We inspect fish pens and reservoirs, and build our own field equipment.
We need a fish-shaped underwater robot that swims with its tail and glides between depths, because propellers tangle in nets and disturb the stock.

1. **Volume and cost.** 20 a year. Aim for 12,000 euros each in parts and labour, with at most 4,000 euros of dedicated tooling for the whole product.
2. **Maker.** A small machining and prototyping shop. It cannot laminate composites.
3. **Water.** Sea and fresh water, to 10 m. Sealed to IP68 and proved at 1.5 bar.
4. **Endurance.** Two hours at an average of 30 W, from a 14.8 V battery. Charging must not need the hull opened.
5. **Swimming.** 0.6 m/s at about one tail beat a second. The tail must work against 3 N m of water load.
6. **Gliding.** It must rise, sink and hold depth with the tail still, and pitch at least 15 degrees either way.
7. **Payload.** 1.2 kg complete, including its housing and any weights fitted with it. It holds our acoustic modem, a cylinder 49.6 mm across and 85.8 mm long. The transducer, 26 mm across and 16 mm long, must be able to send sound into open water.
8. **Surface.** Radio contact at 433 MHz and a satellite position fix.
9. **Faults.** A command or watchdog must stop the tail without stopping a return to the surface. With main power lost, the robot must still be findable under water.
10. **Transport.** On its stand it must fit a van bay 1,000 mm long, 300 mm wide and 550 mm high. Robot and stand together weigh at most 12 kg, so that one person can lift them.
11. **Field service.** The battery comes out with hand tools, leaving the electronics in place. The robot can be switched off from outside.

# The design

## What the water asks

Ten metres of water adds about 1 bar, and I size for the 1.5 bar proof. Two hours at 30 W is 60 Wh. About 10 litres of displacement keeps robot and stand under 12 kg. Sea water lifts that volume by about 0.25 kg more than fresh, so some weight must be removable.

The bay sets the outline: 900 mm long, 260 mm across the wings and 480 mm high on the stand.

## Choosing the layout

| Choice | Alternative | Why it loses | Taken |
|---|---|---|---|
| Hull | 130 mm aluminium tube inside a flooded skin | Displaces 1.3 litres per 100 mm against about 1.8, and still needs the skin | Dry, printed, fish-shaped hull |
| Shells | Moulded | Seven large shells would share 4,000 euros of tooling | Sintered PA12 |
| Depth | Oil pump and bladder | 157 ml of oil needs an inner reservoir, a pump and a valve | Sea-water piston |
| Tail | Second motor behind the first joint | Adds about 350 g aft and another wet shaft | One driven joint and a flexible fin |
| Tail motor | Upright at the pivot | The motor is 93 mm long; the body there is about 73 mm deep | Lengthwise motor and bevel gears |

The dry hull runs from station 168 to 568, in millimetres aft of the nose. Nose and hull are dry. The tail fairing and payload pod flood and the mast stands wet, so these shells need no pressure-tight joints.

## A printed hull under pressure

The hull is 140 mm wide and 152 mm deep, with 5 mm walls. As a round shell it would see 0.15 × 75 / 5 = 2.3 MPa. Its flatter sides also bend, so three internal frames stiffen it. That bending, buckling and the nylon's creep must be worked out before the proof test. Sintered nylon is porous, so epoxy is drawn into the wall before painting.

Printed faces are too coarse for seals. Turned aluminium rings are bonded in and carry the bores: 110 mm at the nose and 80 mm at the tail, each joint with two O-rings. The front ring's 100 mm passage lets the chassis through, whose ribs have a 49 mm radius.

## Sinking and pitching without the tail

A 50 mm piston with 80 mm of stroke moves 1,963 × 80 = 157 ml. From its middle it gives 79 ml either way, or about 0.8 N. At 3 mm/s the full stroke takes 27 seconds.

A brass block, about 0.70 kg with its carriage and nut, slides 50 mm either way to pitch the robot. With the centre of gravity an estimated 10 mm below the centre of buoyancy, the angle is atan(0.70 × 50 / (10 × 10)) = 19 degrees.

Six nose discs of 43 g and eight pod plates of 35 g unscrew: 0.54 kg in all, against the 0.25 kg needed.

## Three drives

| Axis | Needed | Given |
|---|---|---|
| Tail, ±40° | 3 N m | 3 N m rated, 6 peak, 240°/s |
| Ballast, ±40 mm | 0.15 × 1,963 = 295 N at proof, plus seal friction | 600 N rated, 900 peak |
| Trim, ±50 mm | 0.70 × 9.81 = 6.9 N with carriage and nut, even standing on end | 30 N rated |

**Tail.** At 3 N m and 240°/s the pivot takes 12.6 W from a 60 W motor. A 51:1 gearhead and 16:24 bevel gears give 76.5:1, so the motor turns at about 3,060 rpm. The drive shaft carries 2 N m, or 4 at peak; its coupling is rated at 5. The wheel's 3 mm pin sees 3,000 / 12 / 7.1 = 35 MPa, and 71 at peak. If one yoke arm took all 3 N m, its slot would bear about 42 MPa. A 688 and a 6900 bearing carry the drive shaft, the second just ahead of the pinion. Two acetal bushes carry the pivot.

At one beat a second and 25 degrees each way, the fin tip sweeps about 184 mm. Then 1 × 0.184 / 0.6 = 0.31, inside the 0.2 to 0.4 range in which fish swim well. That sets the fin's reach.

**Ballast.** A Tr10x2 screw locks itself, so holding the piston costs no power. A thrust bearing takes the sea's push: the rated 600 N on the screw's 15.9 mm² shoulder is 38 MPa. When the screw pulls, a 2 mm pin through gear and journal sees 900 / 6.28 = 143 MPa at peak.

**Trim.** A stepper with an integral Tr8x2 screw moves the block on a size 9 rail. This screw locks itself too.

## Keeping the sea behind two seals

The pivot turns in X-rings at the top and bottom of a grease-filled gear case. A pressure lip seal parts that case from the hull. A leaking pivot seal therefore wets grease before it reaches electronics.

## Pieces and how they are made

| Pieces | Material | Process |
|---|---|---|
| Hull, nose, fairing, wings, mast, pod | PA12 | Powder printing, paint; sealed except fairing and pod |
| Cradle and stop for the battery, duct, shoe, guard | PA12 | Powder printing |
| Rings, bushes for ports, turret cups, tail cap, lid, pivot caps, cylinder, payload can | 6061 | Turning, anodising |
| Gear case, yoke, motor bracket | 6061 | Milling, anodising |
| Ribs, trim brackets; tray | 6061; 5052 | Laser cutting, drilling, anodising; front rib also milled |
| Drive shaft; pivot shaft | 420; 316 | Turning, grinding; hardened; hard-chromed |
| Turret caps, piston, pivot bushes | Acetal | Turning |
| Payload cap, magnetic key | PVC | Turning |
| Fin; its core | EPDM; 301 | Moulding; laser cutting |
| Weights; spur gears | Brass | Cutting, milling or turning; hobbing |
| Tie rods; pipe, bearing retainer | 303; 316 | Turning; turning, laser cutting |
| Boards; battery pad | FR4; foam | Four-layer boards; laser cutting |
| Stand | Acrylic | Laser cutting, sawing |

Printing asks for openings that release powder and for clearance at metal seats. Turned parts keep seal bores and bearing seats on one axis. The fin's two-part mould is the only mould.

Motors, bevel gears, lead screws, bearings, seals, battery, sensors, radio and connectors are bought.

## Power and leads

The battery holds 14.8 × 5.2 = 77 Wh. A charging socket sits in the chin. Unscrewing a magnetic key opens the main switch from outside. A separate transistor, opened by the watchdog or a radio command, cuts only the tail, leaving the ballast live.

The acoustic beacon has its own cell. Radio and satellite signals share one aerial on the mast.

No lead crosses the tail joint. Chassis and tail unit meet in a floating drawer connector, and the ballast pipe slides into its cylinder on an O-ring. Each takes up 1.5 mm of error in hull length.

## Building it and opening it again

1. Bond rings, port bushes, wings and front turret to the hull.
2. Wire the chassis on the bench, slide it in from the front and screw it down. Add the battery.
3. Latch the hull's leads into their socket, then push in the tail unit.
4. Fit mast and nose, and draw a vacuum to test the seals.
5. Fit fairing, yoke, fin and pod. Set the weights in water.

For a battery change, four set screws free the nose. Its leads unplug, two screws free the stop, and the pack slides out. Its front 25 mm stands clear for the fingers.

## Check against the brief

| Target | Verdict |
|---|---|
| 20 a year, cost and tooling | Not costed; printed shells, one mould and bought drives serve it, but quotes must confirm 12,000 and 4,000 euros |
| Shop without laminating | Met; no shell is laminated |
| 10 m, 1.5 bar, IP68 | To be tested |
| Sea and fresh water | Met; 0.54 kg removable against 0.25 kg |
| Two hours at 30 W, charging closed | Met; 77 Wh against 60 |
| 3 N m at the tail | Not shown; the rating equals the load, and seal and gear friction draw on the 6 N m peak. Work out the root-mean-square load over a beat with friction; if it passes 3 N m, the motor or gearhead must grow. Fin fatigue to be tested |
| 0.6 m/s | To be tested |
| Glide, hold depth, pitch 15° | To be tested; about 19° expected. Work out the estimated 10 mm from the weights, as 15° allows 13 at most |
| 1.2 kg payload | Modem fits, in a room of 50 × 86 mm. Weight not shown: plates, modem and transducer make 0.56 kg, and the other parts must be weighed against the 0.64 left. This is the complete pod with its plates, and nothing more goes on top. The transducer sends through its potting and the PVC cone, so its range is to be tested |
| Radio and position fix | To be tested afloat |
| Tail stop, lost power | Separate cut-off, and a beacon with its own cell; surfacing after a watchdog stop is to be tested, and the cell's hours worked out |
| Van bay | Met; 900 × 283 × 480 mm in 1,000 × 300 × 550, even with the tail hard over |
| 12 kg | Met by estimate; 10.4 kg with stand |
| Battery change, outside switch | Met |

There is no drop weight. If main power fails at depth, the robot can be found but does not rise. This stays open: the buyer must say whether he can fetch it from 10 m or needs a drop weight added. A leak above about 79 ml uses up the ballast reserve; three probes are there to warn earlier. The fin core's stress is an estimated 300 MPa at rated torque, so it needs a fatigue test.

design.py (build123d, millimetres) builds the pieces and their assembly, and ends with product, the parts list, where each made piece names the folder of its shop programs. Its other words: bodies: what moves as one, the first standing still; joins: how the copies of a body hold; joints: a tree, each at 0 in the pose drawn; couples: gears, screws, belts and cables; cables: drawn only; order: each copy with the way it comes from, and how far; show: about six seconds of the product at work; limbs: a latch, tab or flap that bends as part of its piece; yearly: how many are made in a year; spec: the ratings, loads, sizes and flows of such a product; drives: what moves each axis; tools: tool points with their payload; balances: it walks, flies, swims or balances; unit: two parts of one bought reducer or screw; tolerances: datums, sizes and fits that matter, by piece. Part 1 of 4:

FILE: design.py
"""Gliding robot fish: a sealed hull with a ballast piston, a trim weight and a beating tail, on its display stand.

The robot is laid out with x aft of the nose and z above the nose-to-tail line; POSE lays it on the stand."""
import math
from bisect import bisect
from functools import cache
from itertools import accumulate

from build123d import *

# ---------------------------------------------------------------- sizes
PITCH, NOSE_HEIGHT = 4, 139
POSE = Pos(0, 0, NOSE_HEIGHT) * Rot(0, -PITCH, 0)

# Shells. Rows: station, half width, bottom, top, fullness above and below, height of the widest line.
FRONT_SEAM, REAR_SEAM, SEAM = 168, 568, 0.25
WALL, FAIRING_WALL, BOND = 5, 3.5, 0.1
SEAT_GAP, RING_GAP, RING_RIB, RING_RIB_ANGLES = 0.3, 0.5, 5, range(0, 360, 45)  # sintered seats clear metal by more than they stray; elastic adhesive fills the gap
RING_NOTCH, RING_KEY, RING_KEY_ANGLE = (6, 2.5), (5.8, 2.2, 3.5), 90  # a key in each seat sets its ring's roll while the adhesive cures
FRONT_ROW, REAR_ROW = (66, -60, 73, 2.8, 2.2, 5), (56, -47, 78, 3.3, 2.2, 10)
NOSE_ROWS = [(0, 2, -7, -3, 2, 2, -5), (1, 8, -13, 3, 2, 2, -5), (5, 17, -20, 13, 2, 2, -4), (10, 23, -25, 20, 2, 2, -4), (20, 31, -31, 29, 2.1, 2.1, -3),
             (30, 37, -36, 36, 2.2, 2.1, -2), (45, 43, -41, 43, 2.3, 2.2, -1), (60, 48, -45, 48, 2.4, 2.2, 0), (90, 56, -51, 56, 2.5, 2.2, 2),
             (120, 61, -55, 63, 2.6, 2.2, 4), (145, 64, -58, 68, 2.7, 2.2, 5), (FRONT_SEAM - SEAM, *FRONT_ROW)]
HULL_ROWS = [(FRONT_SEAM + SEAM, *FRONT_ROW), (200, 68, -62, 78, 3, 2.2, 6), (240, 69.5, -64, 83, 3.1, 2.2, 8), (280, 70, -65, 86, 3.1, 2.2, 9),
             (330, 70, -65, 87, 3.1, 2.2, 10), (380, 70, -64, 87, 3.1, 2.2, 10), (430, 69, -62, 86, 3.1, 2.2, 10), (480, 66, -59, 84, 3.1, 2.2, 10),
             (530, 61, -53, 81, 3.2, 2.2, 10), (REAR_SEAM - SEAM, *REAR_ROW)]
TAIL_ROWS = [(REAR_SEAM + SEAM, *REAR_ROW), (590, 53.5, -44, 76, 3.5, 2.2, 10), (617, 49, -39, 71, 3.6, 2.2, 10), (645, 42, -34, 62, 3.3, 2.3, 9),
             (668, 36.5, -30, 53, 2.9, 2.6, 8), (688, 30.5, -27, 42, 2.6, 2.9, 6), (703, 22, -22, 32, 2.4, 2.7, 5), (712, 13, -10, 21, 2.2, 2.3, 5),
             (716, 5, -1, 11, 2, 2, 5), (717, 2, 3, 7, 2, 2, 5)]
HULL_NEST = Rot(-67, 159.5, 125)  # the hull lies corner to corner in the powder bed
FRAMES, FRAME_WIDTH, FRAME_DEPTH, EYE_Z, EYE_D = (290, 385, 465), 4, 7, 70, 6  # an eye under each frame's crown carries a lead
LIMBER_D = 8  # bilge water runs under the frames to a probe
TIP_HOLE, TIP_HOLE_D = (703, 24), 3

# Wings and dorsal fin. Rows: span or height, leading edge, trailing edge, half thickness.
WING_Z, WING_PARTING, WING_PINS, WING_PIN_Y = 8, 57, (430, 500), 56
WING_WALL = 3  # filled with closed-cell foam
WING_ROWS = [(36, 338, 624, 25), (50, 350, 622, 22), (62, 363, 620, 18), (70, 374, 619, 14.5), (78, 383, 618, 12), (90, 392, 618, 10.8),
             (104, 401, 618, 10.2), (117, 410, 618, 9.6), (130, 419, 618, 9)]
DORSAL_END, PLINTH_Z, PLINTH_WIDTH = 522, 97, 30
DORSAL_ROWS = [(72, 310, 680, 44), (79, 332, 672, 32), (85, 352, 664, 23), (91, 370, 656, 18), (98, 385, 648, 15.5), (108, 399, 640, 13.5),
               (120, 412, 630, 12), (135, 424, 620, 10.5), (150, 434, 610, 9), (157, 449, 600, 8), (166, 474, 585, 6.5), (175, 503, 565, 4.5), (182, 524, 550, 2.5)]
DORSAL_CELLS, DORSAL_CELL = ((426, 108), (452, 135), (478, 150), (504, 160)), (22, 24)  # the fin is hollow between webs, open to the dry room: station and top of each cell
MAST_ROWS = [(PLINTH_Z + 2, 530, 564, 8), (190, 531.5, 563, 7.5), (278, 533, 562, 7)]
MAST_FOOT_X, MAST_FOOT, AERIAL_X, AERIAL_D, AERIAL_LENGTH, AERIAL_TOP = 545.5, (44, 28, 5), 541, 7, 190, 304
MAST_SCREWS = [(MAST_FOOT_X + i * 18, j * 10.5) for i in (-1, 1) for j in (-1, 1)]
MAST_WELL, MAST_SPIGOT, MAST_SOCKET_HEAD, MAST_PLUG_D, MAST_PLUG_LENGTH = 13, 4, 6, 12, 10  # the mast stands wet, on a sealed socket with one central way, which mates at any angle
DIPLEXER, DIPLEXER_X, DIPLEXER_TOP = (30, 20, 12), DORSAL_CELLS[-1][0], 70  # parts the radio's band from the satellites'

# Turrets: station and height of each base.
TURRETS, TURRET_D, TURRET_SEAM_DROP, TURRET_SCREW_DROP, TURRET_SCREW_ANGLES = ((224, 112), (617, 105)), 88, 18, 27, (98, 262)
NECK_D, NECK_HEIGHT, CUP_D, CUP_DEPTH, CUP_FLOOR, CUP_WEB, CUP_RECESS = 62, 9, 57, 33, 12, 10, 32
CAP_D, CAP_HEIGHT, CAP_SEAL, CAP_THREAD, CAP_PITCH = 64, 15, 52, 50, 1.5  # M50x1.5
CAP_THREAD_SPAN, CUP_THREAD_SPAN = (-16.5, -9.5), (-8.5, 1)
CAP_HOLLOW, CAP_ROOF, DEVICE_D, DEVICE_HEIGHT = 42, 4, 38, 30

# Hull joints: 110 H8/f7 and 80 H8/f7, each with two O-rings of 3 mm cord
GROOVE_WIDTH, GROOVE_DEPTH, SEAL_PLAY = 4, 2.3, 0.06
FRONT_Z, FRONT_SPIGOT, FRONT_BORE, FRONT_RING_D, NOSE_COLLAR_D = 5, 110, 100, 118, 122
SPIGOT_LENGTH, FRONT_BOND, NOSE_COLLAR, FRONT_GROOVES = 25, 18, 12, (-20, -14)
MOUTH_D, MOUTH, LAND_D = 112, 9, 111.8  # the O-rings pass the lock screws' holes without touching them
LOCK_SCREW_X, LOCK_SCREW_ANGLES, DIMPLE = -6, (45, 135, 225, 315), 1.8
TAIL_Z, REAR_SPIGOT, REAR_RING_D, REAR_RING_LENGTH, REAR_PCD, REAR_GROOVES = 10, 80, 100, 20, 90, (-13, -6)
REAR_SCREW_ANGLES, REAR_DOWEL_ANGLE, FAIRING_SCREW_ANGLES, FAIRING_SCREW_X = range(0, 360, 60), 30, (90, 255, 285), 7.5

# Hull ports, M10, each in a well that takes a 17 mm socket spanner
PORT_D, BUSH_D, BUSH_LENGTH, WELL_D, PORT_STEM, PORT_HEAD = 10, 20, 10, 25, 10, 7
WET_NOSE_D, WET_NOSE, WET_PLUG_D, WET_PLUG_LENGTH = 12, 6, 15, 16  # underwater connector with an M12x1 locking sleeve
KEY_STEM, KEY_RELIEF, KEY_SHOULDER_D, KEY_HEAD, KEY_HEIGHT, KEY_RIB, KEY_VENT = 9, (7.8, 2.5), 12.5, 3.5, 8, 5, 2
KEY_MAGNET, KEY_FLOOR, REED, REED_OFFSET = (6, 4), 3.5, (18, 6, 3), -7  # the key's bush is blind; the reed switch lies under its floor, one end at the magnet
CHIN_PORTS = ((69, 23, -36), (69, -23, -36), (83, 0, -43))  # depth sensor, charging socket, altimeter
BELLY_PORT, FLANK_PORTS, FLANK_ANGLE = (434, -20, -57), ((250, 66), (320, 64)), -40  # on the far flank, by station and radius: key, vent
PROBES = ((118, -48), (510, -48), (315, -59))  # in the nose, aft, and at the lowest point of the bilge

# Weights. As drawn it hovers level in sea water at half ballast; discs in the nose and plates in the pod unscrew, and some of both stay for fresh water
KEEL_BAR, KEEL_X, KEEL_RADIUS, KEEL_ANGLE = (55, 40, 10), 238, 61.5, 45  # the keel weight lies in the near bilge, opposite the ballast motor and the flank ports, so that the robot floats upright
NOSE_WEIGHT_X, NOSE_WEIGHT_Z, NOSE_WEIGHT_D, NOSE_WEIGHT_TIP, NOSE_WEIGHT_CONE, NOSE_WEIGHT_LENGTH = 12, 4, 58, 30, 20, 42
DISC_D, DISC, DISCS = 57, 2, 6
PLATE, PLATES, PLATE_X, PLATE_Z, PLATE_BOLTS, PLATE_FLOOR = (25, 56, 3), 8, 445.5, -124, ((0, -16), (0, 16)), 6

# Tail cap and drive
CAP_FRONT, CAP_FACE, CAP_FLANGE, CAP_RECESS_D, TAIL_NECK_D, TAIL_NECK_STEP, TAIL_LAND_D, TAIL_LAND_GROOVE = -19, -6, 12, 68, 36, 79, 32, 83.5
TAIL_PORT_RADIUS, TAIL_PORT_ANGLES = 27.5, (90, 300, 132)  # ballast, beacon lead, anode
WAIST_D, WAIST = 26, (13, 55)  # the neck is turned down to save weight aft, and to let a spanner at the ports
FRONT_BEARING, SHAFT_SEAL, PINION_BEARING = (16, 45, 50), (18, 71.5, 77.5), (22, 81.5, 87.5)  # diameter, from, to: a 688, a 10x18x6 pressure lip seal and a 6900
SHAFT_D, SHAFT_START, SHAFT_END, JOURNAL_D, JOURNAL_CONE, COLLAR_D, COLLAR = 8, -28, 101, 10, (64, 68), 12, 3
TAIL_NECK_END, RETAINER_D, RETAINER_BORE, RETAINER, SEAT_RELIEF_D, SEAT_LEAD = PINION_BEARING[2] + 0.1, 31.5, 19, 1.5, 16.8, 1
SMALL_GROOVE_WIDTH, SMALL_GROOVE_DEPTH = 2, 1.15  # for O-rings of 1.5 mm cord
BRACKET_LENGTH, BRACKET_SIZE, BRACKET_GAP, BRACKET_PLATE = 43, (54, 28), 30, 5
BRACKET_SCREWS, BRACKET_DOWELS, ENCODER_SCREWS = ((-21, 0), (21, 0)), ((-21, -8), (21, 8)), ((0, -16.5), (0, 16.5))
GEARHEAD_PCD, GEARHEAD_PILOT, GEARHEAD_SHAFT_D, PILOT_DEPTH, SHAFT_HOLE = 26, 21, 6, 2.5, 12
COUPLING_Z, COUPLING_SCREWS = 6, [(8, 4, z) for z in (4.5, 21.5)]  # under the head of each hub's clamp screw
SHAFT_KEY, SHAFT_KEY_LENGTH, SHAFT_KEY_Z, KEYWAY_DEPTH = 2, 8, -22.5, 1.2  # DIN 6885
MOTOR_X = REAR_SEAM + CAP_FACE - BRACKET_LENGTH
TAIL_X, TAIL_SWING, PIVOT_D, PIVOT_FLATS, TONGUE = 682, 40, 12, 7, 6.8
TONGUE_D, PIVOT_CONE = 10.5, 2  # the tongues pass through the seals without touching them, and a 20 degree cone leads on to the track
SHAFT_GROUND_D, PIVOT_SHAFT_D, TONGUE_WIDTH = SHAFT_D - 0.02, PIVOT_D - 0.04, PIVOT_FLATS - 0.05
TONGUE_BAND = 0.02  # each flat, either way: every tongue enters its fork, with no more play than the cap can close
BEVEL_MODULE, PINION_TEETH, WHEEL_TEETH, BEVEL_FACE, BEVEL_HUB_D = 1.5, 16, 24, 7, 18  # case-hardened, in a shut case two thirds full of grease
PINION_PIN, PINION_BACK, WHEEL_PIN, WHEEL_BACK = 23, TAIL_X - REAR_SEAM - PINION_BEARING[2], 17.5, 20.5  # from the apex
CASE_START, CASE_SCREWS, CASE_SOCKET_D, CASE_BLOCK = 57, (62.5, 71), 41, 25
CASE_RADIUS, CASE_END, CASE_TAPER, CASE_BOTTOM, CASE_STEP, CASE_TOP = 22.5, 11, 55, -14.5, 6, 31
PINION_ROOM_D, PINION_ROOM_END, WHEEL_ROOM_D, WHEEL_ROOM_TOP = 28, 10.5, 38.3, 3.5
LID_D, LID_TOP, LID_SPIGOT, LID_BOSS_D, LID_BOTTOM = 40, -5, 5.5, 24, -21
LID_SEAL_Z, LID_GROOVE_D, LID_LEAD = -8.3, LID_D + 2 * SMALL_GROOVE_DEPTH, (1.3, 0.45)  # the O-ring waits in the case, so that only the lid's cone passes it
CIRCLIP, CIRCLIP_GROOVE_D, CIRCLIP_GROOVE = 1.75, 42.5, 1.85  # DIN 472, 40
GLAND_D, GLAND, GLAND_LEAD, PIVOT_PASSAGE, X_RING = 16.5, 3, 0.7, 12.5, 2.62  # an X-ring 12.37 x 2.62 (AS568-112) in each gland; the sea presses it on a shoulder
PIVOT_BUSH, BUSH_PRESS, BUSH_PLAY, BUSH_FLANGE = 5.5, 0.05, 0.1, (20, 1)
ARM_LOW, ARM_HIGH = LID_BOTTOM - 1.1, CASE_TOP + 1.1
YOKE_ARM, YOKE_WIDTH, YOKE_FLAT, FORK_ROOT = 7, 20, 12, 5.5  # each fork's slot ends in a full round about FORK_ROOT
FORK_BOSS_D, FORK_BOSS, FORK_CONE, FORK_CONE_ANGLE = 17, 3, 2.2, 30  # each cap draws its fork shut on this split cone
PIVOT_CAP_D, PIVOT_CAP_HEIGHTS, PIVOT_CAP_SOCKET, PIVOT_CAP_ROOF, PIVOT_CAP_HOLE = 20, (5.5, 20), 2.5, 3, 4.2
FIN_X, FIN_SCREWS, FIN_TIP, FIN_SLOT_X, FIN_CORE, FLEX_X, FIN_FLEX = 749, (10, -5), 3, 741, 0.8, 765, 30
FIN_ROOT, FIN_SLOT, FIN_SLEEVE_D, FIN_HOLE = 7, 6, 4.5, 4.6  # the yoke squeezes the rubber, and its screws clamp on sleeves
FIN_FRONT = [(147, 102), (121, 97.5), (91, 88), (61, 74), (31, 53), (14, 37), (2, 21), (-5, 5), (-5, -16), (1, -35), (16, -65), (31, -87), (61, -119), (91, -141), (104, -148)]
FIN_TIPS, FIN_NOTCH, FIN_HOLLOWS = ((151, 97), (110, -143)), (86, -18), ((121, 35), (102, -80))
FIN_RAYS = [(-7.5, 15), (-7.5, -12), (0, -16), (5, -35), (30, -77), (98, -136), (52, -72), (38, -10), (66, 44), (138, 92), (50, 58), (17, 34), (3, 16)]

# Chassis
TRAY_TOP, TRAY, TRAY_FRONT, TRAY_END, TRAY_WIDTH, TRAY_SLOT = -2, 3, 68, 518, 92, 28
TRAY_BOTTOM = TRAY_TOP - TRAY
RIB, FRONT_RIB_X, REAR_RIB_X, RIB_RADIUS, RIB_FEET, RIB_EARS = 10, 190, 414, 49, (-26, 26), ((-42.5, 5), (42.5, 5))
GUIDE_END, OVERRUN = 500, 2  # piston and trim weight have this room past their switches
CABLE_WAY, CABLE_WAY_Z, DUCT_SPAN, CLIP_Y, CLIP_STATIONS = (38, 22, 5), 53, (-17, 55), 38.2, (255, 345, 400)
NOTCH_D, NOTCH_Y, NOTCH_Z = 11, 26, 47  # leads cross the rear rib here, inside the front ring's passage
LOOM_X, LOOM_Y, LOOM, LOOM_RECESS, LOOM_HOLES, LOOM_PLUG = 517, -32.5, (26, 8, 30), 4, (-10, -3.5), 11  # the hull's leads plug in here, in sight through the rear opening
BULKHEAD_X, WALL_CLIP_Z, FLOOR_CLIP = REAR_SEAM - REAR_RING_LENGTH - 2.5, 48, (514, -28, -39)

# Drawer connector under the tail motor: it mates as the tail unit goes home, and takes up the hull's stray in length
DRAWER, DRAWER_Z, DRAWER_NOSE, DRAWER_DEPTH, DRAWER_FLOAT = (39, 12), -14, (33, 7), 8, 1.5
TAIL_SOCKET_SPAN, TAIL_SOCKET_SCREWS, TRAY_FAR_END = (495, 525.5), ((499, -19), (499, 19)), 504
TAIL_PLUG_LENGTH, TAIL_PLUG_SCREWS, TAIL_PLUG_EAR = 20, ((543.5, -23), (543.5, 23)), 3
GUARD_WALL, GUARD_SPAN, GUARD_DUCT, LEAD_Y, LEAD_Z = 1.5, (524.5, 553.5), (526, 541), 31.5, 32.5  # the motor's leads run along its top and down through the guard's duct

# Ballast unit
BALLAST_Z, BALLAST_STROKE, LEAD, CYLINDER_D, CYLINDER_BORE, CYLINDER_LENGTH, CYLINDER_BASE, CYLINDER_PILOT = 26, 80, 2, 55, 50, 116, 12, 40
CYLINDER_PCD, CYLINDER_PORT = 48, TAIL_Z + TAIL_PORT_RADIUS - BALLAST_Z
PISTON_LENGTH, PISTON_GROOVES, PISTON_GROOVE_DEPTH, ROD_D, ROD_LENGTH, SHOE, SHOE_FOOT = 20, (5.5, 14.5), 2.55, 27, 85, 5, 8
PISTON_PLAY = 0.5  # room for the acetal to swell when wet and warm
PISTON_X = REAR_RIB_X - CYLINDER_BASE - OVERRUN - BALLAST_STROKE / 2 - PISTON_LENGTH - ROD_LENGTH
BALLAST_THREAD, BALLAST_NUT_D, BALLAST_NUT_SCREWS = 10, 13, ((-10, 0), (10, 0))  # Tr10x2: its 7.5 root leaves a whole shoulder round the journal
NUT_FLANGE, NUT_PLAY = 3.5, 0.3
BALLAST_BEARING_D, BALLAST_BEARING_SEAT, BEARING_FLANGE, BALLAST_SCREW_END, MOTOR_BOSS_D = 19, 4.8, 1.5, 6, 10  # an F626 bearing; the motor's shaft is 6 too
THRUST_D, THRUST, THRUST_SEAT, THRUST_HOLE = 14, 5, 3.5, 7  # an F6-14M thrust bearing takes the piston's load
PIPE_D, PIPE_BORE, PIPE_SEAT, PIPE_FLOAT, PIPE_GROOVE = 8, 4, 10, 1.5, 2.5  # bonded in the tail cap; it slides in the cylinder, and so takes up the hull's stray in length
PIPE_X, PIPE_GROUND_D = REAR_RIB_X + 2 - PIPE_SEAT + PIPE_FLOAT, PIPE_D - 0.1
PIPE_LENGTH = REAR_SEAM + CAP_FACE + PIPE_SEAT - PIPE_X
SPUR_MODULE, SPUR_TEETH, SPUR_FACE, SPUR_HUB, SPUR_LENGTH, SPUR_SET_SCREW, SPUR_ANGLE, SPUR_BACKLASH = 1, 28, 7, 14, 16, 4, -10, 0.08
BALLAST_MOTOR = (SPUR_MODULE * SPUR_TEETH * math.cos(math.radians(SPUR_ANGLE)), BALLAST_Z + SPUR_MODULE * SPUR_TEETH * math.sin(math.radians(SPUR_ANGLE)))
BALLAST_MOTOR_SCREWS = [(BALLAST_MOTOR[0], BALLAST_MOTOR[1] + k * 9.5) for k in (-1, 1)]
TIE_D, TIES, SHOE_MAGNET = 6, ((-30.5, 38), (30.5, 38)), (-25, 2.5)
SPUR_X, SPUR_BOSS = FRONT_RIB_X - BEARING_FLANGE - SPUR_LENGTH, 1
BALLAST_PIN_D = 2  # ISO 8740, through hub and journal: the screw's pull passes by it and the gear's boss into the flanged bearing

# Trim unit on a size 9 profile rail, with a NEMA 11 stepper
TRIM_X, TRIM_Z, TRIM_STROKE, WEIGHT_LENGTH, TRIM_PLATE, TRIM_FEET, CARRIAGE = 324, -27, 100, 54, 6, (-5, 5), 10
TRIM_THREAD, TRIM_NUT_D, TRIM_NUT_SCREWS = 8, 10.2, ((-8, 0), (8, 0))  # Tr8x2
WEIGHT_SECTION = [(34, 12), (34, -1), (24, -10), (12, -14)]
TRIM_END_X = TRIM_X - (TRIM_STROKE + WEIGHT_LENGTH) / 2 - OVERRUN - TRIM_PLATE
STEPPER_X, STEPPER_SQUARE, STEPPER_PILOT, TRIM_BEARING_D = 414, 23, 22, 11
RAIL_PITCH = 20
RAIL_SCREWS = [(TRIM_X + k * RAIL_PITCH, 0) for k in (-3, -1, 1, 3)]
CARRIAGE_SCREWS, CARRIAGE_THREAD, SWITCH_Y, SWITCH_HOLE = [(i * 5, j * 7.5) for i in (-1, 1) for j in (-1, 1)], 3, 25, 5
TRIM_SWITCHES = [(TRIM_X + k * TRIM_STROKE / 2, SWITCH_Y) for k in (-1, 1)]
BALLAST_SWITCHES = [(PISTON_X - SHOE_FOOT / 2 + k * BALLAST_STROKE / 2, -30) for k in (-1, 1)]

# Battery, boards and drives
BATTERY_X, BATTERY, BATTERY_PAD, CRADLE_WALL, CRADLE_EARS = 167, (136, 43, 31), 2, 2, [(x, y) for x in (131, 222) for y in (-29, 29)]
PAD_SQUEEZE, STOP_AT, STOP_HOLES = 0.6, (BATTERY_X - BATTERY[0] / 2 - 0.3, -6), ((-10, -7), (-10, 7))
PAD, BATTERY_GRIP = (80, 6), 25  # a narrow pad lets the pack slide, and so much of it stands clear for the fingers
BOARD, BOARD_WIDTH, BOARD_END, POWER_LENGTH, CONTROL_LENGTH, STANDOFF, STANDOFF_D, SPACER = 1.6, 64, 170, 100, 70, 10, 4.2, 18
CONTROL_HOLES = [(x, y) for x in (105, 165) for y in (-27.5, 27.5)]
FUSE_END_HOLES = [(75, y) for y in (-27.5, 27.5)]
POWER_Z = TRAY_BOTTOM + STANDOFF
CONTROL_Z = POWER_Z + BOARD + SPACER
MODULE_X, MODULE_Y, MODULE_HOLES, MODULE_SOCKETS = 464, 27, (-35, 35), (-20, -7, 7, 20)
EDGE = BOARD_WIDTH / 2
SOCKETS = {  # station, side, and height of the lead over the board
    "power": {"battery": (78, 14, 10), "tail": (93, 12, 10), "ballast": (92, 24, 6), "charge": (83.5, -EDGE, 3), "payload": (94.5, -EDGE, 2.5),
              "key": (133, EDGE, 2.5), "stepper": (144.5, EDGE, 2.5), "link": (148, -EDGE, 2.2)},
    "control": {"link": (148, -EDGE, 2.2), "front leak": (113.5, -EDGE, 2.2), "rear leak": (121, -EDGE, 2.2), "altimeter": (114, EDGE, 2.2), "depth": (125, EDGE, 2.2),
                "trim ends": (156, EDGE, 2.2), "radio": (BOARD_END, -18, 2.2), "can": (159, 4, 4), "beacon": (151, -1, 4), "satellite": (159, -10, 4), "ballast ends": (149, -18, 4)}}

# Payload pod
POD_Z, POD_END, POD_WALL, POD_CHIN, POD_RAKE, POD_SCREWS, POD_SCREW_Z, POD_LUG = -90, 572, 3, 434, 22, (417, 472), -56, 41
POD_ROWS = [(385, 48, -138, -8, 4, 2, POD_Z), (440, 48, -138, -13, 3.8, 2, POD_Z), (480, 48, -138, -20, 3.4, 2, POD_Z),
            (535, 48, -138, -35, 2.4, 2, POD_Z), (POD_END, 48, -138, -42, 2, 2, POD_Z)]
POD_EDGE, POD_VENTS, POD_VENT, POD_FLOOD_HOLES, POD_FLOOD_D = 4, (431, 455, 487, 553), (12, 3), ((450, 0), (540, 0)), 10  # it floods from below, and its air leaves under the belly
STEP_D, STEP_LENGTH, CONE_D, CONE_LENGTH, PAYLOAD_PCD, PAYLOAD_SPIGOT, CAN_LENGTH, CAN_FLOOR = 86, 26, 52, 31, 72, 10, 106, 10
WINDOW_D, WINDOW_END, TRANSDUCER_D, TRANSDUCER_LENGTH = 30, 35, 26, 16  # the transducer is potted in the cone, which is PVC so that the resin bonds

# Stand. Cradles: place, the hull's row there, height of the horns, width of the waist.
STAND, LINING, FOOT_WIDTH, STAND_ROD_D, STAND_RODS = 10, 3, 170, 10, ((-60, 17), (60, 17))
FRONT_CRADLE, REAR_CRADLE = (167, (66, -60, 2.2, 5), 151, 110), (642, (43, -34.6, 2.3, 9), 165, 90)

BEARING_PRESS = 0.01  # N7 seats in aluminium
MAGNET_BONDED = 4.1
CLEAR = {2.5: 2.9, 3: 3.4, 4: 4.5}  # clearance holes
SUNK = {3: 6.72, 4: 8.96}  # heads to ISO 10642
BASE = (Align.CENTER, Align.CENTER, Align.MIN)


# ---------------------------------------------------------------- places
def polar(radius, angle):
    return radius * math.cos(math.radians(angle)), radius * math.sin(math.radians(angle))


def circle(diameter, angles):
    return [polar(diameter / 2, a) for a in angles]


def aft(x, y=0, z=0):
    """A piece's z points aft, its x to the far side and its y up."""
    return Plane((x, y, z), (0, 1, 0), (1, 0, 0)).location


def fore(x, y=0, z=0):
    return Plane((x, y, z), (0, -1, 0), (-1, 0, 0)).location


def down(x, y, z):
    return Plane((x, y, z), (1, 0, 0), (0, 0, -1)).location


def beside(x, y, z, side):
    return Plane((x, y, z), (1, 0, 0), (0, side, 0)).location


def radial(radius, angle, z):
    """On a round piece, looking outward."""
    return Plane((*polar(radius, angle), z), (0, 0, 1), (*polar(1, angle), 0)).location


DIAGONALS = (45, 135, 225, 315)
WING_PLANE = Plane.XZ.shift_origin((0, 0, WING_Z))
FRONT_JOINT, REAR_JOINT = aft(FRONT_SEAM, 0, FRONT_Z), aft(REAR_SEAM, 0, TAIL_Z)
KEY_SEAT, VENT_SEAT = (aft(x, 0, FRONT_Z) * radial(radius, FLANK_ANGLE, 0) for x, radius in FLANK_PORTS)
KEEL_SEAT = Pos(KEEL_X, 0, FRONT_Z) * Rot(-KEEL_ANGLE, 0, 0) * Pos(0, 0, -KEEL_RADIUS)
CHIN_SEATS, BELLY_SEAT, MAST_SEAT = [down(*p) for p in CHIN_PORTS], down(*BELLY_PORT), Pos(AERIAL_X, 0, PLINTH_Z - MAST_WELL)
BALLAST_PIN_SEAT = radial(SPUR_HUB / 2, 180, SPUR_SET_SCREW)
LOCK_SEATS = [radial(LAND_D / 2 - DIMPLE + 8, a, LOCK_SCREW_X) for a in LOCK_SCREW_ANGLES]
TURRET_SEATS = [radial(TURRET_D / 2 - 6, a, -TURRET_SCREW_DROP) for a in TURRET_SCREW_ANGLES]
FAIRING_SEATS = [radial(REAR_RING_D / 2 + 5, a, FAIRING_SCREW_X) for a in FAIRING_SCREW_ANGLES]
CASE_SEATS = [radial(CASE_SOCKET_D / 2, a, z) for a in (0, 180) for z in CASE_SCREWS]
POD_LUGS = [beside(x, side * POD_LUG, POD_SCREW_Z, side) for side in (-1, 1) for x in POD_SCREWS]
POD_SEAT = 5
PLATE_SEATS = [down(PLATE_X + x, y, PLATE_Z - PLATE_FLOOR) for x, y in PLATE_BOLTS]
BALLAST_PORT, BEACON_PORT, ANODE_PLACE = circle(2 * TAIL_PORT_RADIUS, TAIL_PORT_ANGLES)


# ---------------------------------------------------------------- features
def block(x0, x1, y0, y1, z0, z1):
    return Solid.make_box(x1 - x0, y1 - y0, z1 - z0, Plane((x0, y0, z0)))


def rod(d, z0, z1, at=Location()):
    return at * Solid.make_cylinder(d / 2, z1 - z0, Plane.XY.offset(z0))


def turn(*steps, mode=Mode.ADD):
    """Revolves a stepped round, each step (diameter, from z, to z)."""
    with BuildSketch(Plane.XZ) as outline:
        for d, z0, z1 in steps:
            with Locations((d / 4, (z0 + z1) / 2)):
                Rectangle(d / 2, abs(z1 - z0))
    add(Solid.revolve(outline.sketch.face(), 360, Axis.Z), mode=mode)


def groove(root, crest, z, width):
    add(rod(crest + 1, z - width / 2, z + width / 2) - rod(root, z - width, z + width), mode=Mode.SUBTRACT)


def rims(part, *where):
    """The round edges about the axis at each (diameter, z)."""
    return [e for e in part.edges().filter_by(GeomType.CIRCLE)
            if any(abs(2 * e.radius - d) < 0.005 and (e.arc_center - Vector(0, 0, z)).length < 0.005 for d, z in where)]


def bore(places, d, depth, sink=0, head=None, point=False):
    """Holes down each place's z, with a countersink, a counterbore (diameter, depth) or a drill's point."""
    tip = depth + point * 0.3 * d
    mouth = [(sink / 2, 3), (sink / 2, 0), (d / 2, (d - sink) / 2)] if sink else [(head[0] / 2, 3), (head[0] / 2, -head[1]), (d / 2, -head[1])] if head else [(d / 2, 0.5)]
    outline = Wire.make_polygon([(r, 0, z) for r, z in [(0, mouth[0][1]), *mouth, (d / 2, -depth), (0, -tip)]])
    drill = Solid.revolve(Face(outline), 360, Axis.Z)
    add([place * drill for place in places], mode=Mode.SUBTRACT)


def on_top(points, z):
    return [Pos(*p, z) for p in points]


def under(points, z):
    return [down(*p, z) for p in points]


def cut(*solids):
    add(list(solids), mode=Mode.SUBTRACT)


def superellipse(half, high, power, angle):
    c, s = math.cos(angle), max(math.sin(angle), 0)
    return half * math.copysign(abs(c) ** (2 / power), c), high * round(s, 12) ** (2 / power)


def section(x, half, z0, z1, above, below, mid):
    """The hull's outline at one station."""
    edges = []
    for high, power in ((z1 - mid, above), (z0 - mid, below)):
        fine = [Vector(x, y, mid + z) for y, z in (superellipse(half, high, power, k * math.pi / 400) for k in range(401))]
        run = [0, *accumulate((b - a).length for a, b in zip(fine, fine[1:]))]
        spots = [(bisect(run, s := run[-1] * k / 12) - 1, s) for k in range(1, 12)]
        points = [fine[0], *(fine[i] + (fine[i + 1] - fine[i]) * ((s - run[i]) / (run[i + 1] - run[i])) for i, s in spots), fine[-1]]
        ways = [Vector(0, 0, way * high).normalized() * (run[-1] / 12) for way in (1, -1)]
        edges.append(Edge.make_spline(points, ways, parameters=list(range(13)), scale=False))
    return Wire(edges)


def even(rows, count):
    """Rows at even steps, on curves that pass through the given ones and never overshoot them."""
    steps = [math.hypot(b[0] - a[0], max(abs(v - u) for u, v in zip(a[1:4], b[1:4]))) for a, b in zip(rows, rows[1:])]
    rates = [[(v - u) / h for u, v in zip(a, b)] for a, b, h in zip(rows, rows[1:], steps)]
    slopes = [rates[0], *([2 * p * q / (p + q) if p * q > 0 else 0 for p, q in zip(a, b)] for a, b in zip(rates, rates[1:])), rates[-1]]
    out = []
    for i in range(count):
        s, k = i * sum(steps) / (count - 1), 0
        while k < len(steps) - 1 and s > steps[k]:
            s, k = s - steps[k], k + 1
        t, h = s / steps[k], steps[k]
        out.append([(1 + 2 * t) * (1 - t) ** 2 * a + t * (1 - t) ** 2 * h * p + t * t * (3 - 2 * t) * b + t * t * (t - 1) * h * q
                    for a, b, p, q in zip(rows[k], rows[k + 1], slopes[k], slopes[k + 1])])
    return out


def inset(rows, wall):
    near = [(rows[max(k - 1, 0)], rows[min(k + 1, len(rows) - 1)]) for k in range(len(rows))]
    thick = lambda k, i: wall * math.hypot(1, (near[k][1][i] - near[k][0][i]) / (near[k][1][0] - near[k][0][0]))
    inner = [(r[0], r[1] - thick(k, 1), r[2] + thick(k, 2), r[3] - thick(k, 3), *r[4:]) for k, r in enumerate(rows)]
    return [r for r in inner if min(r[1], r[6] - r[2], r[3] - r[6]) > 4]


def body(rows, count, wall=0):
    """A smooth solid through the rows; with wall, the room inside it."""
    rows = even(rows, count)
    return Solid.make_loft([section(*r) for r in (inset(rows, wall) if wall else rows)])


def foil(rows, plane, count):
    """A smooth fin through elliptic sections."""
    return Solid.make_loft([Wire([Edge.make_ellipse((b - a) / 2, t, Plane(plane.from_local_coords(((a + b) / 2, 0, h)), plane.x_dir, plane.z_dir))])
                            for h, a, b, t in even(rows, count)])


@cache
def hull_clearance():
    return body(HULL_ROWS, 12, -2 * BOND)


@cache
def wing_foil():
    return foil(WING_ROWS, WING_PLANE, 14)


def turret_base(x, top):
    axis, seam = Pos(x, 0, 0), top - TURRET_SEAM_DROP
    base = rod(TURRET_D, 35, top, axis)
    base = base.chamfer(0.8, None, [base.edges().sort_by(Axis.Z)[-1]])
    return base - (rod(TURRET_D + 1, seam - SEAM, seam + SEAM, axis) - rod(TURRET_D - 4 * SEAM, 35, top, axis))


def turret_socket(x, top):
    bore([Pos(x, 0, top)], CUP_D + 2 * SEAT_GAP, 55, sink=CUP_D + 2)
    bore([Pos(x, 0, top) * seat * Pos(0, 0, 6) for seat in TURRET_SEATS], CLEAR[4], 16, head=(7.6, 6))


def port_boss(seat):
    return [rod(BUSH_D + 7, -BUSH_LENGTH - 2.5, 20, seat), rod(WELL_D + 6, -3.5, 21, seat)]


def port_socket(seat):
    cut(rod(WELL_D, 0, 14, seat), rod(BUSH_D + 2 * SEAT_GAP, -BUSH_LENGTH, 1, seat), rod(14, -BUSH_LENGTH - 5, 2, seat))


def ring_seat(mouth, d, depth):
    """A bonded ring's socket, with a lead-in; short ribs at its floor centre the ring in an even glue line, and a key enters its notch."""
    width, height, reach = RING_KEY
    bore([mouth], d + 2 * RING_GAP, depth, sink=d + 2 * RING_GAP + 2)
    add([mouth * radial(d / 2 + BOND, a, -depth) * block(-0.5, RING_RIB, -1, 1, 0, RING_GAP + 0.2) for a in RING_RIB_ANGLES])
    key = block(-0.5, height, -width / 2, width / 2, -reach, RING_GAP + 0.3)
    add(mouth * radial(d / 2, RING_KEY_ANGLE, -depth) * key.chamfer(0.6, None, key.edges().filter_by(Axis.Z).group_by(Axis.X)[-1]))


def ring_notch(d, end):
    """Across the end of a ring that meets its seat's floor."""
    width, depth = RING_NOTCH
    cut(radial(d / 2, RING_KEY_ANGLE, end) * block(-depth, depth, -width / 2, width / 2, -15, 1))


def pipe_seat(place, wall, funnel):
    """A sealing bore with a funnel for the ballast pipe, and the water's way on through the wall."""
    bore([place], PIPE_D, PIPE_SEAT, sink=funnel, point=True)
    bore([place], PIPE_BORE, wall + 1)


def involute(module, teeth, backlash):
    """Four points of a tooth's flank from root to tip, each (radius, angle from the tooth's middle)."""
    pitch = module * teeth / 2
    base = pitch * math.cos(math.radians(20))
    roll = lambda r: math.tan(a := math.acos(min(base / r, 1))) - a
    half = (math.pi * module / 2 - backlash) / (2 * pitch) + roll(pitch)
    return [(r, half - roll(r)) for r in (pitch - 1.25 * module, pitch - 0.7 * module, pitch + 0.1 * module, pitch + module)]


def tooth(flank, point):
    """A tooth's outline, closed a little under its root."""
    sides = [[point(r, side * a) for r, a in [(flank[0][0] - 0.4, flank[0][1]), *flank]] for side in (-1, 1)]
    return Wire([*(e for s in sides for e in (Edge.make_line(s[0], s[2]), Edge.make_three_point_arc(*s[2:]))),
                 Edge.make_line(sides[0][0], sides[1][0]), Edge.make_line(sides[0][4], sides[1][4])])


# ---------------------------------------------------------------- shells
def nose_weight(grow):
    with BuildPart() as slug:
        Cone(NOSE_WEIGHT_TIP / 2 + grow, NOSE_WEIGHT_D / 2 + grow, NOSE_WEIGHT_CONE, align=BASE)
        turn((NOSE_WEIGHT_D + 2 * grow, NOSE_WEIGHT_CONE, NOSE_WEIGHT_LENGTH))
    return slug.part


def make_nose_weight():
    slug = nose_weight(0)
    with BuildPart() as weight:
        add(slug)
        chamfer(rims(weight, (NOSE_WEIGHT_D, NOSE_WEIGHT_LENGTH)), 1)
        bore([Pos(0, 0, NOSE_WEIGHT_LENGTH)], 4, 15)
    return weight.part


def make_nose_disc():
    with BuildPart() as disc:
        with BuildSketch():
            Circle(DISC_D / 2)
            Circle(CLEAR[4] / 2, mode=Mode.SUBTRACT)
        extrude(amount=DISC)
    return disc.part


def make_nose():
    seat = aft(NOSE_WEIGHT_X, 0, NOSE_WEIGHT_Z) * nose_weight(SEAT_GAP)
    lip = -SPIGOT_LENGTH - 1
    room = body(NOSE_ROWS, 22, WALL) & block(NOSE_WEIGHT_X + NOSE_WEIGHT_CONE + 10, FRONT_SEAM + lip - 3, -80, 80, -80, 90)
    x, z = PROBES[0]
    room -= [*(boss for port in CHIN_SEATS for boss in port_boss(port)), block(x - 12, x + 12, -6, 6, z - 10, z)]
    with BuildPart() as nose:
        add(body(NOSE_ROWS, 22))
        cut(room)
        cut(seat)
        cut(rod(FRONT_BORE + 6, lip - 4, 1, FRONT_JOINT))
        ring_seat(FRONT_JOINT, FRONT_RING_D, -lip)
        bore([FRONT_JOINT], NOSE_COLLAR_D + 2 * RING_GAP, NOSE_COLLAR + RING_GAP, sink=NOSE_COLLAR_D + 2 * RING_GAP + 1.5)
        cut(*(rod(5, -3, 15, FRONT_JOINT * lock) for lock in LOCK_SEATS))
        for port in CHIN_SEATS:
            port_socket(port)
    return nose.part


def hull_room():
    """The dry room, less the frames, tray guides, bosses and pads that stand in it."""
    room = body(HULL_ROWS, 12, WALL) & block(FRONT_SEAM + FRONT_BOND + 3, BULKHEAD_X, -80, 80, -80, 95)
    hollow = foil([(h, a + 3 * WALL, b - 3 * WALL, t - WALL) for h, a, b, t in DORSAL_ROWS if t > WALL + 1], Plane.XY, 16)
    length, width = DORSAL_CELL
    room += [hollow & block(x - length / 2, x + length / 2, -width / 2, width / 2, 73, top) for x, top in DORSAL_CELLS]
    rows = inset(even(HULL_ROWS, 81), WALL + FRAME_DEPTH)
    for x in FRAMES:
        row = min(rows, key=lambda r: abs(r[0] - x))
        limber = aft(x, 0, row[2] - FRAME_DEPTH + 1)
        opening = Solid.extrude(Face(section(x - FRAME_WIDTH, *row[1:])), (2 * FRAME_WIDTH, 0, 0)) - rod(LIMBER_D + 2 * FRAME_DEPTH - 2, -2 * FRAME_WIDTH, 2 * FRAME_WIDTH, limber)
        room -= block(x - FRAME_WIDTH / 2, x + FRAME_WIDTH / 2, -80, 80, -80, 95) - opening - rod(LIMBER_D, -FRAME_WIDTH, FRAME_WIDTH, limber)
        room -= block(x - FRAME_WIDTH / 2, x + FRAME_WIDTH / 2, -EYE_D, EYE_D, EYE_Z - EYE_D, 95) - rod(EYE_D, -FRAME_WIDTH, FRAME_WIDTH, aft(x, 0, EYE_Z))
    x0, edge = FRONT_RIB_X + RIB, TRAY_WIDTH / 2
    guide = block(x0, GUIDE_END, edge - 4, edge + 4, TRAY_BOTTOM - 3, TRAY_TOP + 3) + block(x0, GUIDE_END, edge, 80, TRAY_BOTTOM, TRAY_TOP)
    guide += block(x0, x0 + 14, edge - 9, 80, TRAY_TOP, TRAY_TOP + 13)
    guide += [rod(14, 0, 30, beside(x, WING_PIN_Y - 3, WING_Z, 1)) for x in WING_PINS]
    guide -= block(x0 - 1, GUIDE_END + 1, 0, edge + 0.6, TRAY_BOTTOM - 0.3, TRAY_TOP + 0.5)
    guide += [block(x - 7, x + 7, POD_LUG - 13, 80, -80, POD_SCREW_Z + 9) for x in POD_SCREWS]
    pads = [*(block(x - 12, x + 12, -6, 6, z - 10, z) for x, z in PROBES[1:]), *(boss for seat in (VENT_SEAT, BELLY_SEAT, MAST_SEAT) for boss in port_boss(seat)),
            KEY_SEAT * block(-17, 17, -16, 16, -BUSH_LENGTH - KEY_FLOOR, 20), Pos(*FLOOR_CLIP) * block(-5, 5, -3.5, 3.5, -10, 0),
            *(Pos(DIPLEXER_X, 0, DIPLEXER_TOP) * block(*ends, -DIPLEXER[1] / 2, DIPLEXER[1] / 2, 0, 15) for ends in ((-DIPLEXER[0] / 2, -length / 2), (length / 2, DIPLEXER[0] / 2))),
            KEEL_SEAT * block(-KEEL_BAR[0] / 2 - 2.5, KEEL_BAR[0] / 2 + 2.5, -KEEL_BAR[1] / 2 - 3, KEEL_BAR[1] / 2 + 3, -20, 6)]
    return room - [guide, guide.mirror(Plane.XZ)] - pads


@cache
def hull_shell():
    end = REAR_SEAM - SEAM
    dorsal = foil(DORSAL_ROWS, Plane.XY, 24) - [block(DORSAL_END, 700, -60, 60, PLINTH_Z - 3, 200), block(end - 1, 700, -60, 60, 0, 200)]
    room = hull_room()
    with BuildPart() as hull:
        add(body(HULL_ROWS, 12))
        add(dorsal)
        add([turret_base(*TURRETS[0]), block(DORSAL_END - 1, end, -PLINTH_WIDTH / 2, PLINTH_WIDTH / 2, 70, PLINTH_Z)])
        add([lug * block(-6, 6, -5, 5, -12, 0) for lug in POD_LUGS] + [rod(WELL_D + 2, -5, 0, BELLY_SEAT)])
        cut(room)
        cut(rod(FRONT_BORE + 4, -1, FRONT_BOND + 4, FRONT_JOINT), rod(REAR_SPIGOT + 4, -REAR_RING_LENGTH - 4, 1, REAR_JOINT))
        ring_seat(fore(FRONT_SEAM, 0, FRONT_Z), FRONT_RING_D, FRONT_BOND)
        ring_seat(REAR_JOINT, REAR_RING_D, REAR_RING_LENGTH)
        turret_socket(*TURRETS[0])
        for seat in (VENT_SEAT, BELLY_SEAT, MAST_SEAT):
            port_socket(seat)
        cut(rod(WELL_D, 0, 14, KEY_SEAT), rod(BUSH_D + 2 * SEAT_GAP, -BUSH_LENGTH, 1, KEY_SEAT))
        cut(rod(3, 0, 40, MAST_SEAT * radial(0, 90, 2)))  # a drain from the mast's well to the far side
        cut(KEEL_SEAT * block(-KEEL_BAR[0] / 2 - SEAT_GAP, KEEL_BAR[0] / 2 + SEAT_GAP, -KEEL_BAR[1] / 2 - SEAT_GAP, KEEL_BAR[1] / 2 + SEAT_GAP, 0, 12))
        cut(*(rod(6 + 2 * BOND, 0, 20, beside(x, side * WING_PIN_Y, WING_Z, side)) for x in WING_PINS for side in (-1, 1)))
        bore(on_top(MAST_SCREWS, PLINTH_Z) + POD_LUGS, 4, 8)
        bore([fore(FRONT_RIB_X + RIB, *p) for p in RIB_EARS], 5, 10)
    return hull.part


def make_hull():
    with BuildPart() as hull:
        add(HULL_NEST * hull_shell().solid())
    return hull.part


@cache
def wing_room():
    room = foil([(h, a + 4 * WING_WALL, b - 4 * WING_WALL, t - WING_WALL) for h, a, b, t in WING_ROWS], WING_PLANE, 14)
    room &= block(0, 700, WING_WALL - WING_ROWS[-1][0], -40, -50, 50) - block(REAR_SEAM - 8, 800, -WING_PARTING - 6, 0, -60, 60)
    return room - [beside(x, -WING_PIN_Y, WING_Z, -1) * boss for x in WING_PINS for boss in (rod(11, 0, 34), block(-1, 1, -50, 50, -20, 32))]


@cache
def make_left_wing():
    room = wing_room()
    with BuildPart() as wing:
        add(wing_foil())
        fillet(wing.faces().sort_by(Axis.Y)[0].edges(), 0.4)
        cut(block(REAR_SEAM - 2, 700, -WING_PARTING - 0.4, 0, -50, 50))
        cut(hull_clearance())
        cut(*room.solids())
        cut(*(rod(6 + 2 * BOND, 0, 31, beside(x, -WING_PIN_Y, WING_Z, -1)) for x in WING_PINS))
    return wing.part


def make_right_wing():
    with BuildPart() as wing:
        add(mirror(make_left_wing(), Plane.XZ, mode=Mode.PRIVATE))
    return wing.part


@cache
def make_left_wing_foam():
    room = wing_room()
    with BuildPart() as foam:
        add(room)
        cut(hull_clearance())
    return foam.part


def make_right_wing_foam():
    with BuildPart() as foam:
        add(mirror(make_left_wing_foam(), Plane.XZ, mode=Mode.PRIVATE))
    return foam.part

def make_tail_fairing():
    start, notch = REAR_SEAM + SEAM, TAIL_X + 6
    root = wing_foil() & block(start, 700, -WING_PARTING, 0, -50, 50)
    room = body(TAIL_ROWS, 20, FAIRING_WALL) & block(REAR_SEAM + CAP_FLANGE + 2, 800, -80, 80, -80, 95)
    with BuildPart() as fairing:
        add(body(TAIL_ROWS, 20))
        add([root, root.mirror(Plane.XZ)])
        add([turret_base(*TURRETS[1]), Pos(TAIL_X - 9, 0, -18) * Rot(0, 90, 0) * Solid.make_sphere(20)])
        add(block(start, TURRETS[1][0] - 30, -PLINTH_WIDTH / 2, PLINTH_WIDTH / 2, 70, PLINTH_Z))
        cut(room)
        cut(rod(REAR_RING_D + 2 * SEAT_GAP, -1, CAP_FLANGE + 6, REAR_JOINT))
        turret_socket(*TURRETS[1])
        with BuildSketch(Plane.XY.offset(CASE_TOP + 0.4), Plane.XY.offset(LID_BOTTOM - 50.4)):  # the yoke's arms swing here
            Polygon((TAIL_X - 5, -9.5), (notch, -18.7), (notch, -50), (750, -50), (750, 50), (notch, 50), (notch, 18.7), (TAIL_X - 5, 9.5), align=None)
            with Locations((TAIL_X, 0)):
                Circle(11.5)
        extrude(amount=50, mode=Mode.SUBTRACT)
        cut(rod(2 * CASE_END + 1.2, LID_BOTTOM - 1.4, CASE_TOP + 1.4, Pos(TAIL_X, 0, 0)), block(620, TAIL_X, -10.5, 10.5, ARM_LOW - 0.3, 0), block(620, TAIL_X, -5.5, 5.5, ARM_LOW - YOKE_ARM - 0.3, 0))
        for half, low in ((CASE_RADIUS + 0.5, CASE_BOTTOM - 0.5), (LID_BOSS_D / 2 + 0.5, LID_BOTTOM - 0.6)):  # it slides on over the gear case and its lid
            cut(rod(2 * half, low, CASE_STEP + 0.5, Pos(TAIL_X, 0, 0)), block(620, TAIL_X, -half, half, low, CASE_STEP + 0.5))
        cut(rod(TIP_HOLE_D, -30, 30, beside(TIP_HOLE[0], 0, TIP_HOLE[1], 1)))
        bore([REAR_JOINT * seat for seat in FAIRING_SEATS], CLEAR[4], 7, sink=SUNK[4])
        cut(rod(SUNK[4], 2, 50, REAR_JOINT * FAIRING_SEATS[0]))
        bore([Pos(TURRETS[1][0] - NECK_D / 2 - 2.5, 0, TURRETS[1][1])], 4, 40)  # lets the air out as it floods
    return fairing.part


def make_mast():
    with BuildPart() as mast:
        add(foil(MAST_ROWS, Plane.XY, 3))
        fillet(mast.faces().sort_by(Axis.Z)[-1].edges(), 3)
        with BuildSketch(Plane.XY.offset(PLINTH_Z)):
            with Locations((MAST_FOOT_X, 0)):
                RectangleRounded(*MAST_FOOT[:2], 3)
        extrude(amount=MAST_FOOT[2])
        axis = Pos(AERIAL_X, 0, 0)
        spigot = rod(WELL_D - 2 * SEAT_GAP, PLINTH_Z - MAST_SPIGOT, PLINTH_Z, axis)
        add(spigot.chamfer(0.8, None, [spigot.edges().sort_by(Axis.Z)[0]]))
        cut(rod(AERIAL_D + 2 * BOND, AERIAL_TOP - AERIAL_LENGTH, AERIAL_TOP, axis), rod(5, PLINTH_Z - 1, AERIAL_TOP, axis))
        cut(rod(MAST_PLUG_D + 2 * SEAT_GAP, 0, MAST_SOCKET_HEAD + MAST_PLUG_LENGTH, MAST_SEAT))
        bore(on_top(MAST_SCREWS, PLINTH_Z + MAST_FOOT[2]), CLEAR[3], MAST_FOOT[2] + 1)
    return mast.part


def make_pod():
    rake = Pos(POD_CHIN, 0, POD_ROWS[0][2]) * Rot(0, -POD_RAKE, 0)
    can = aft(POD_END, 0, POD_Z)
    room = body(POD_ROWS, 8, POD_WALL) & rake * block(POD_WALL, 400, -60, 60, -90, 300) & block(0, POD_END - 11, -60, 60, -150, 0)
    saddle = rod(110, -CAN_LENGTH - 3, -CAN_LENGTH + 8, can) - rod(CYLINDER_BORE - 6, -CAN_LENGTH - 4, 0, can) - block(0, 600, -14, 14, POD_Z + 31, 0)
    room -= [saddle, *(lug * block(-7, 7, -7, 7, 0.2, 15) for lug in POD_LUGS), *(seat * block(-20, 20, -10, 10, -PLATE_FLOOR, 10) for seat in PLATE_SEATS)]
    belly = body(HULL_ROWS, 12, -POD_VENT[1])
    with BuildPart() as pod:
        add(body(POD_ROWS, 8) & rake * block(0, 400, -60, 60, -90, 300) & block(0, 600, -60, 60, -150, -30))
        fillet(pod.faces().filter_by(Plane(rake * aft(0))).edges().filter_by(GeomType.LINE, reverse=True), POD_EDGE)
        cut(room)
        cut(hull_clearance())
        cut(block(REAR_SEAM - 6, 600, -60, 60, -48, 0), rod(CYLINDER_D + 0.4, -CAN_LENGTH, 1, can))
        cut(*(block(x - 8, x + 8, -POD_LUG - 0.2, POD_LUG + 0.2, POD_SCREW_Z - 5.5, 0) for x in POD_SCREWS))
        bore([lug * Pos(0, 0, POD_SEAT) for lug in POD_LUGS], CLEAR[3], POD_SEAT, sink=SUNK[3])
        bore([can * Pos(*p) for p in circle(PAYLOAD_PCD, DIAGONALS)], 5, 12)
        bore(under(POD_FLOOD_HOLES, POD_ROWS[0][2]), POD_FLOOD_D, 5)
        cut(*(belly & block(x - POD_VENT[0] / 2, x + POD_VENT[0] / 2, -60, 60, -150, 0) for x in POD_VENTS))
        bore(PLATE_SEATS, CLEAR[4], PLATE_FLOOR + 1)
        with BuildSketch(*(Plane(seat) for seat in PLATE_SEATS)):  # these hold the bolts' heads
            RegularPolygon(3.75, 6, major_radius=False)
        extrude(amount=10, mode=Mode.SUBTRACT)
    return pod.part


# ---------------------------------------------------------------- hull joints and turrets
def make_nose_ring():
    front = -SPIGOT_LENGTH - 1
    with BuildPart() as ring:
        turn((FRONT_RING_D, front, -NOSE_COLLAR), (NOSE_COLLAR_D, -NOSE_COLLAR, 0))
        turn((FRONT_SPIGOT, front, -MOUTH), (MOUTH_D, -MOUTH, 0), mode=Mode.SUBTRACT)
        with Locations((0, 0, -MOUTH - 2.5)):
            Cone(FRONT_SPIGOT / 2, MOUTH_D / 2, 2.5, align=BASE, mode=Mode.SUBTRACT)
        chamfer(rims(ring, (MOUTH_D, 0), (FRONT_RING_D, front)), 1)
        bore([radial(NOSE_COLLAR_D / 2, a, LOCK_SCREW_X) for a in LOCK_SCREW_ANGLES], 4, 8)
        ring_notch(FRONT_RING_D, front)
    return ring.part


def make_front_ring():
    spigot = FRONT_SPIGOT - SEAL_PLAY
    with BuildPart() as ring:
        turn((spigot, -SPIGOT_LENGTH, -MOUTH), (LAND_D, -MOUTH, 0), (FRONT_RING_D, 0, FRONT_BOND))
        turn((FRONT_BORE, -SPIGOT_LENGTH, FRONT_BOND), mode=Mode.SUBTRACT)
        chamfer(rims(ring, (spigot, -SPIGOT_LENGTH), (FRONT_BORE, -SPIGOT_LENGTH), (FRONT_RING_D, FRONT_BOND)), 1)
        for z in FRONT_GROOVES:
            groove(FRONT_SPIGOT - 2 * GROOVE_DEPTH, spigot, z, GROOVE_WIDTH)
        bore([radial(LAND_D / 2, a, LOCK_SCREW_X) for a in LOCK_SCREW_ANGLES], 4.2, DIMPLE, point=True)
        ring_notch(FRONT_RING_D, FRONT_BOND)
    return ring.part


def make_rear_ring():
    with BuildPart() as ring:
        turn((REAR_RING_D, -REAR_RING_LENGTH, 0))
        turn((REAR_SPIGOT, -REAR_RING_LENGTH, 0), mode=Mode.SUBTRACT)
        chamfer(rims(ring, (REAR_SPIGOT, 0), (REAR_RING_D, -REAR_RING_LENGTH)), 1)
        bore(on_top(circle(REAR_PCD, REAR_SCREW_ANGLES), 0), 4, 10)
        bore(on_top(circle(REAR_PCD, [REAR_DOWEL_ANGLE]), 0), 3, 7, point=True)
        ring_notch(REAR_RING_D, -REAR_RING_LENGTH)
    return ring.part


def make_port_bush():
    with BuildPart() as bush:
        turn((BUSH_D, -BUSH_LENGTH, 0))
        turn((PORT_D, -BUSH_LENGTH, 0), mode=Mode.SUBTRACT)
        chamfer(rims(bush, (BUSH_D, -BUSH_LENGTH), (BUSH_D, 0)), 0.5)
    return bush.part


def make_magnetic_key():
    """Screws down on an O-ring, whose drag keeps it tight; air and water leave through it, and its rounded rib catches no weed."""
    relief, shoulder = KEY_RELIEF, SMALL_GROOVE_DEPTH
    with BuildPart() as key:
        turn((PORT_D, -KEY_STEM, -relief[1]), (relief[0], -relief[1], 0), (KEY_SHOULDER_D, 0, shoulder), (BUSH_D, shoulder, KEY_HEIGHT))
        fillet(rims(key, (BUSH_D, KEY_HEIGHT)), KEY_HEIGHT - KEY_HEAD - 0.5)
        chamfer(rims(key, (PORT_D, -KEY_STEM)), 0.9)
        cut(*(block(-BUSH_D, BUSH_D, *y, KEY_HEAD, KEY_HEIGHT + 1) for y in ((KEY_RIB / 2, BUSH_D), (-BUSH_D, -KEY_RIB / 2))))
        bore([down(0, 0, -KEY_STEM)], KEY_VENT, KEY_STEM + KEY_HEIGHT + 1, head=(KEY_MAGNET[0] + BOND, KEY_MAGNET[1]))
    return key.part


def make_turret_cup():
    with BuildPart() as cup:
        turn((CUP_D, -CUP_DEPTH, 0), (NECK_D, 0, NECK_HEIGHT))
        turn((CUP_RECESS, -CUP_DEPTH, -CUP_FLOOR - CUP_WEB), (PORT_D, -CUP_FLOOR - CUP_WEB, -CUP_FLOOR), (CAP_THREAD + 0.6, -CUP_FLOOR, CUP_THREAD_SPAN[0]),
             (CAP_THREAD, *CUP_THREAD_SPAN), (CAP_SEAL, CUP_THREAD_SPAN[1], NECK_HEIGHT), mode=Mode.SUBTRACT)
        chamfer(rims(cup, (CUP_D, -CUP_DEPTH), (CAP_SEAL, NECK_HEIGHT), (CUP_RECESS, -CUP_DEPTH)), 0.8)
        bore([radial(CUP_D / 2, a, -TURRET_SCREW_DROP) for a in TURRET_SCREW_ANGLES], 4, 8)
    return cup.part


def make_turret_cap():
    low, high = CAP_THREAD_SPAN
    land = CAP_SEAL - 0.1
    with BuildPart() as cap:
        turn((CAP_THREAD, low, high), (CAP_THREAD - 2.4, high, high + 2.5), (land, high + 2.5, 0), (CAP_D, 0, CAP_HEIGHT))
        turn((CAP_HOLLOW, low, CAP_HEIGHT - CAP_ROOF), mode=Mode.SUBTRACT)
        fillet(rims(cap, (CAP_D, CAP_HEIGHT)), 7)
        chamfer(rims(cap, (CAP_THREAD, low)), 1)
        groove(CAP_SEAL - 3.2, land, -3.5, 2.7)
    return cap.part
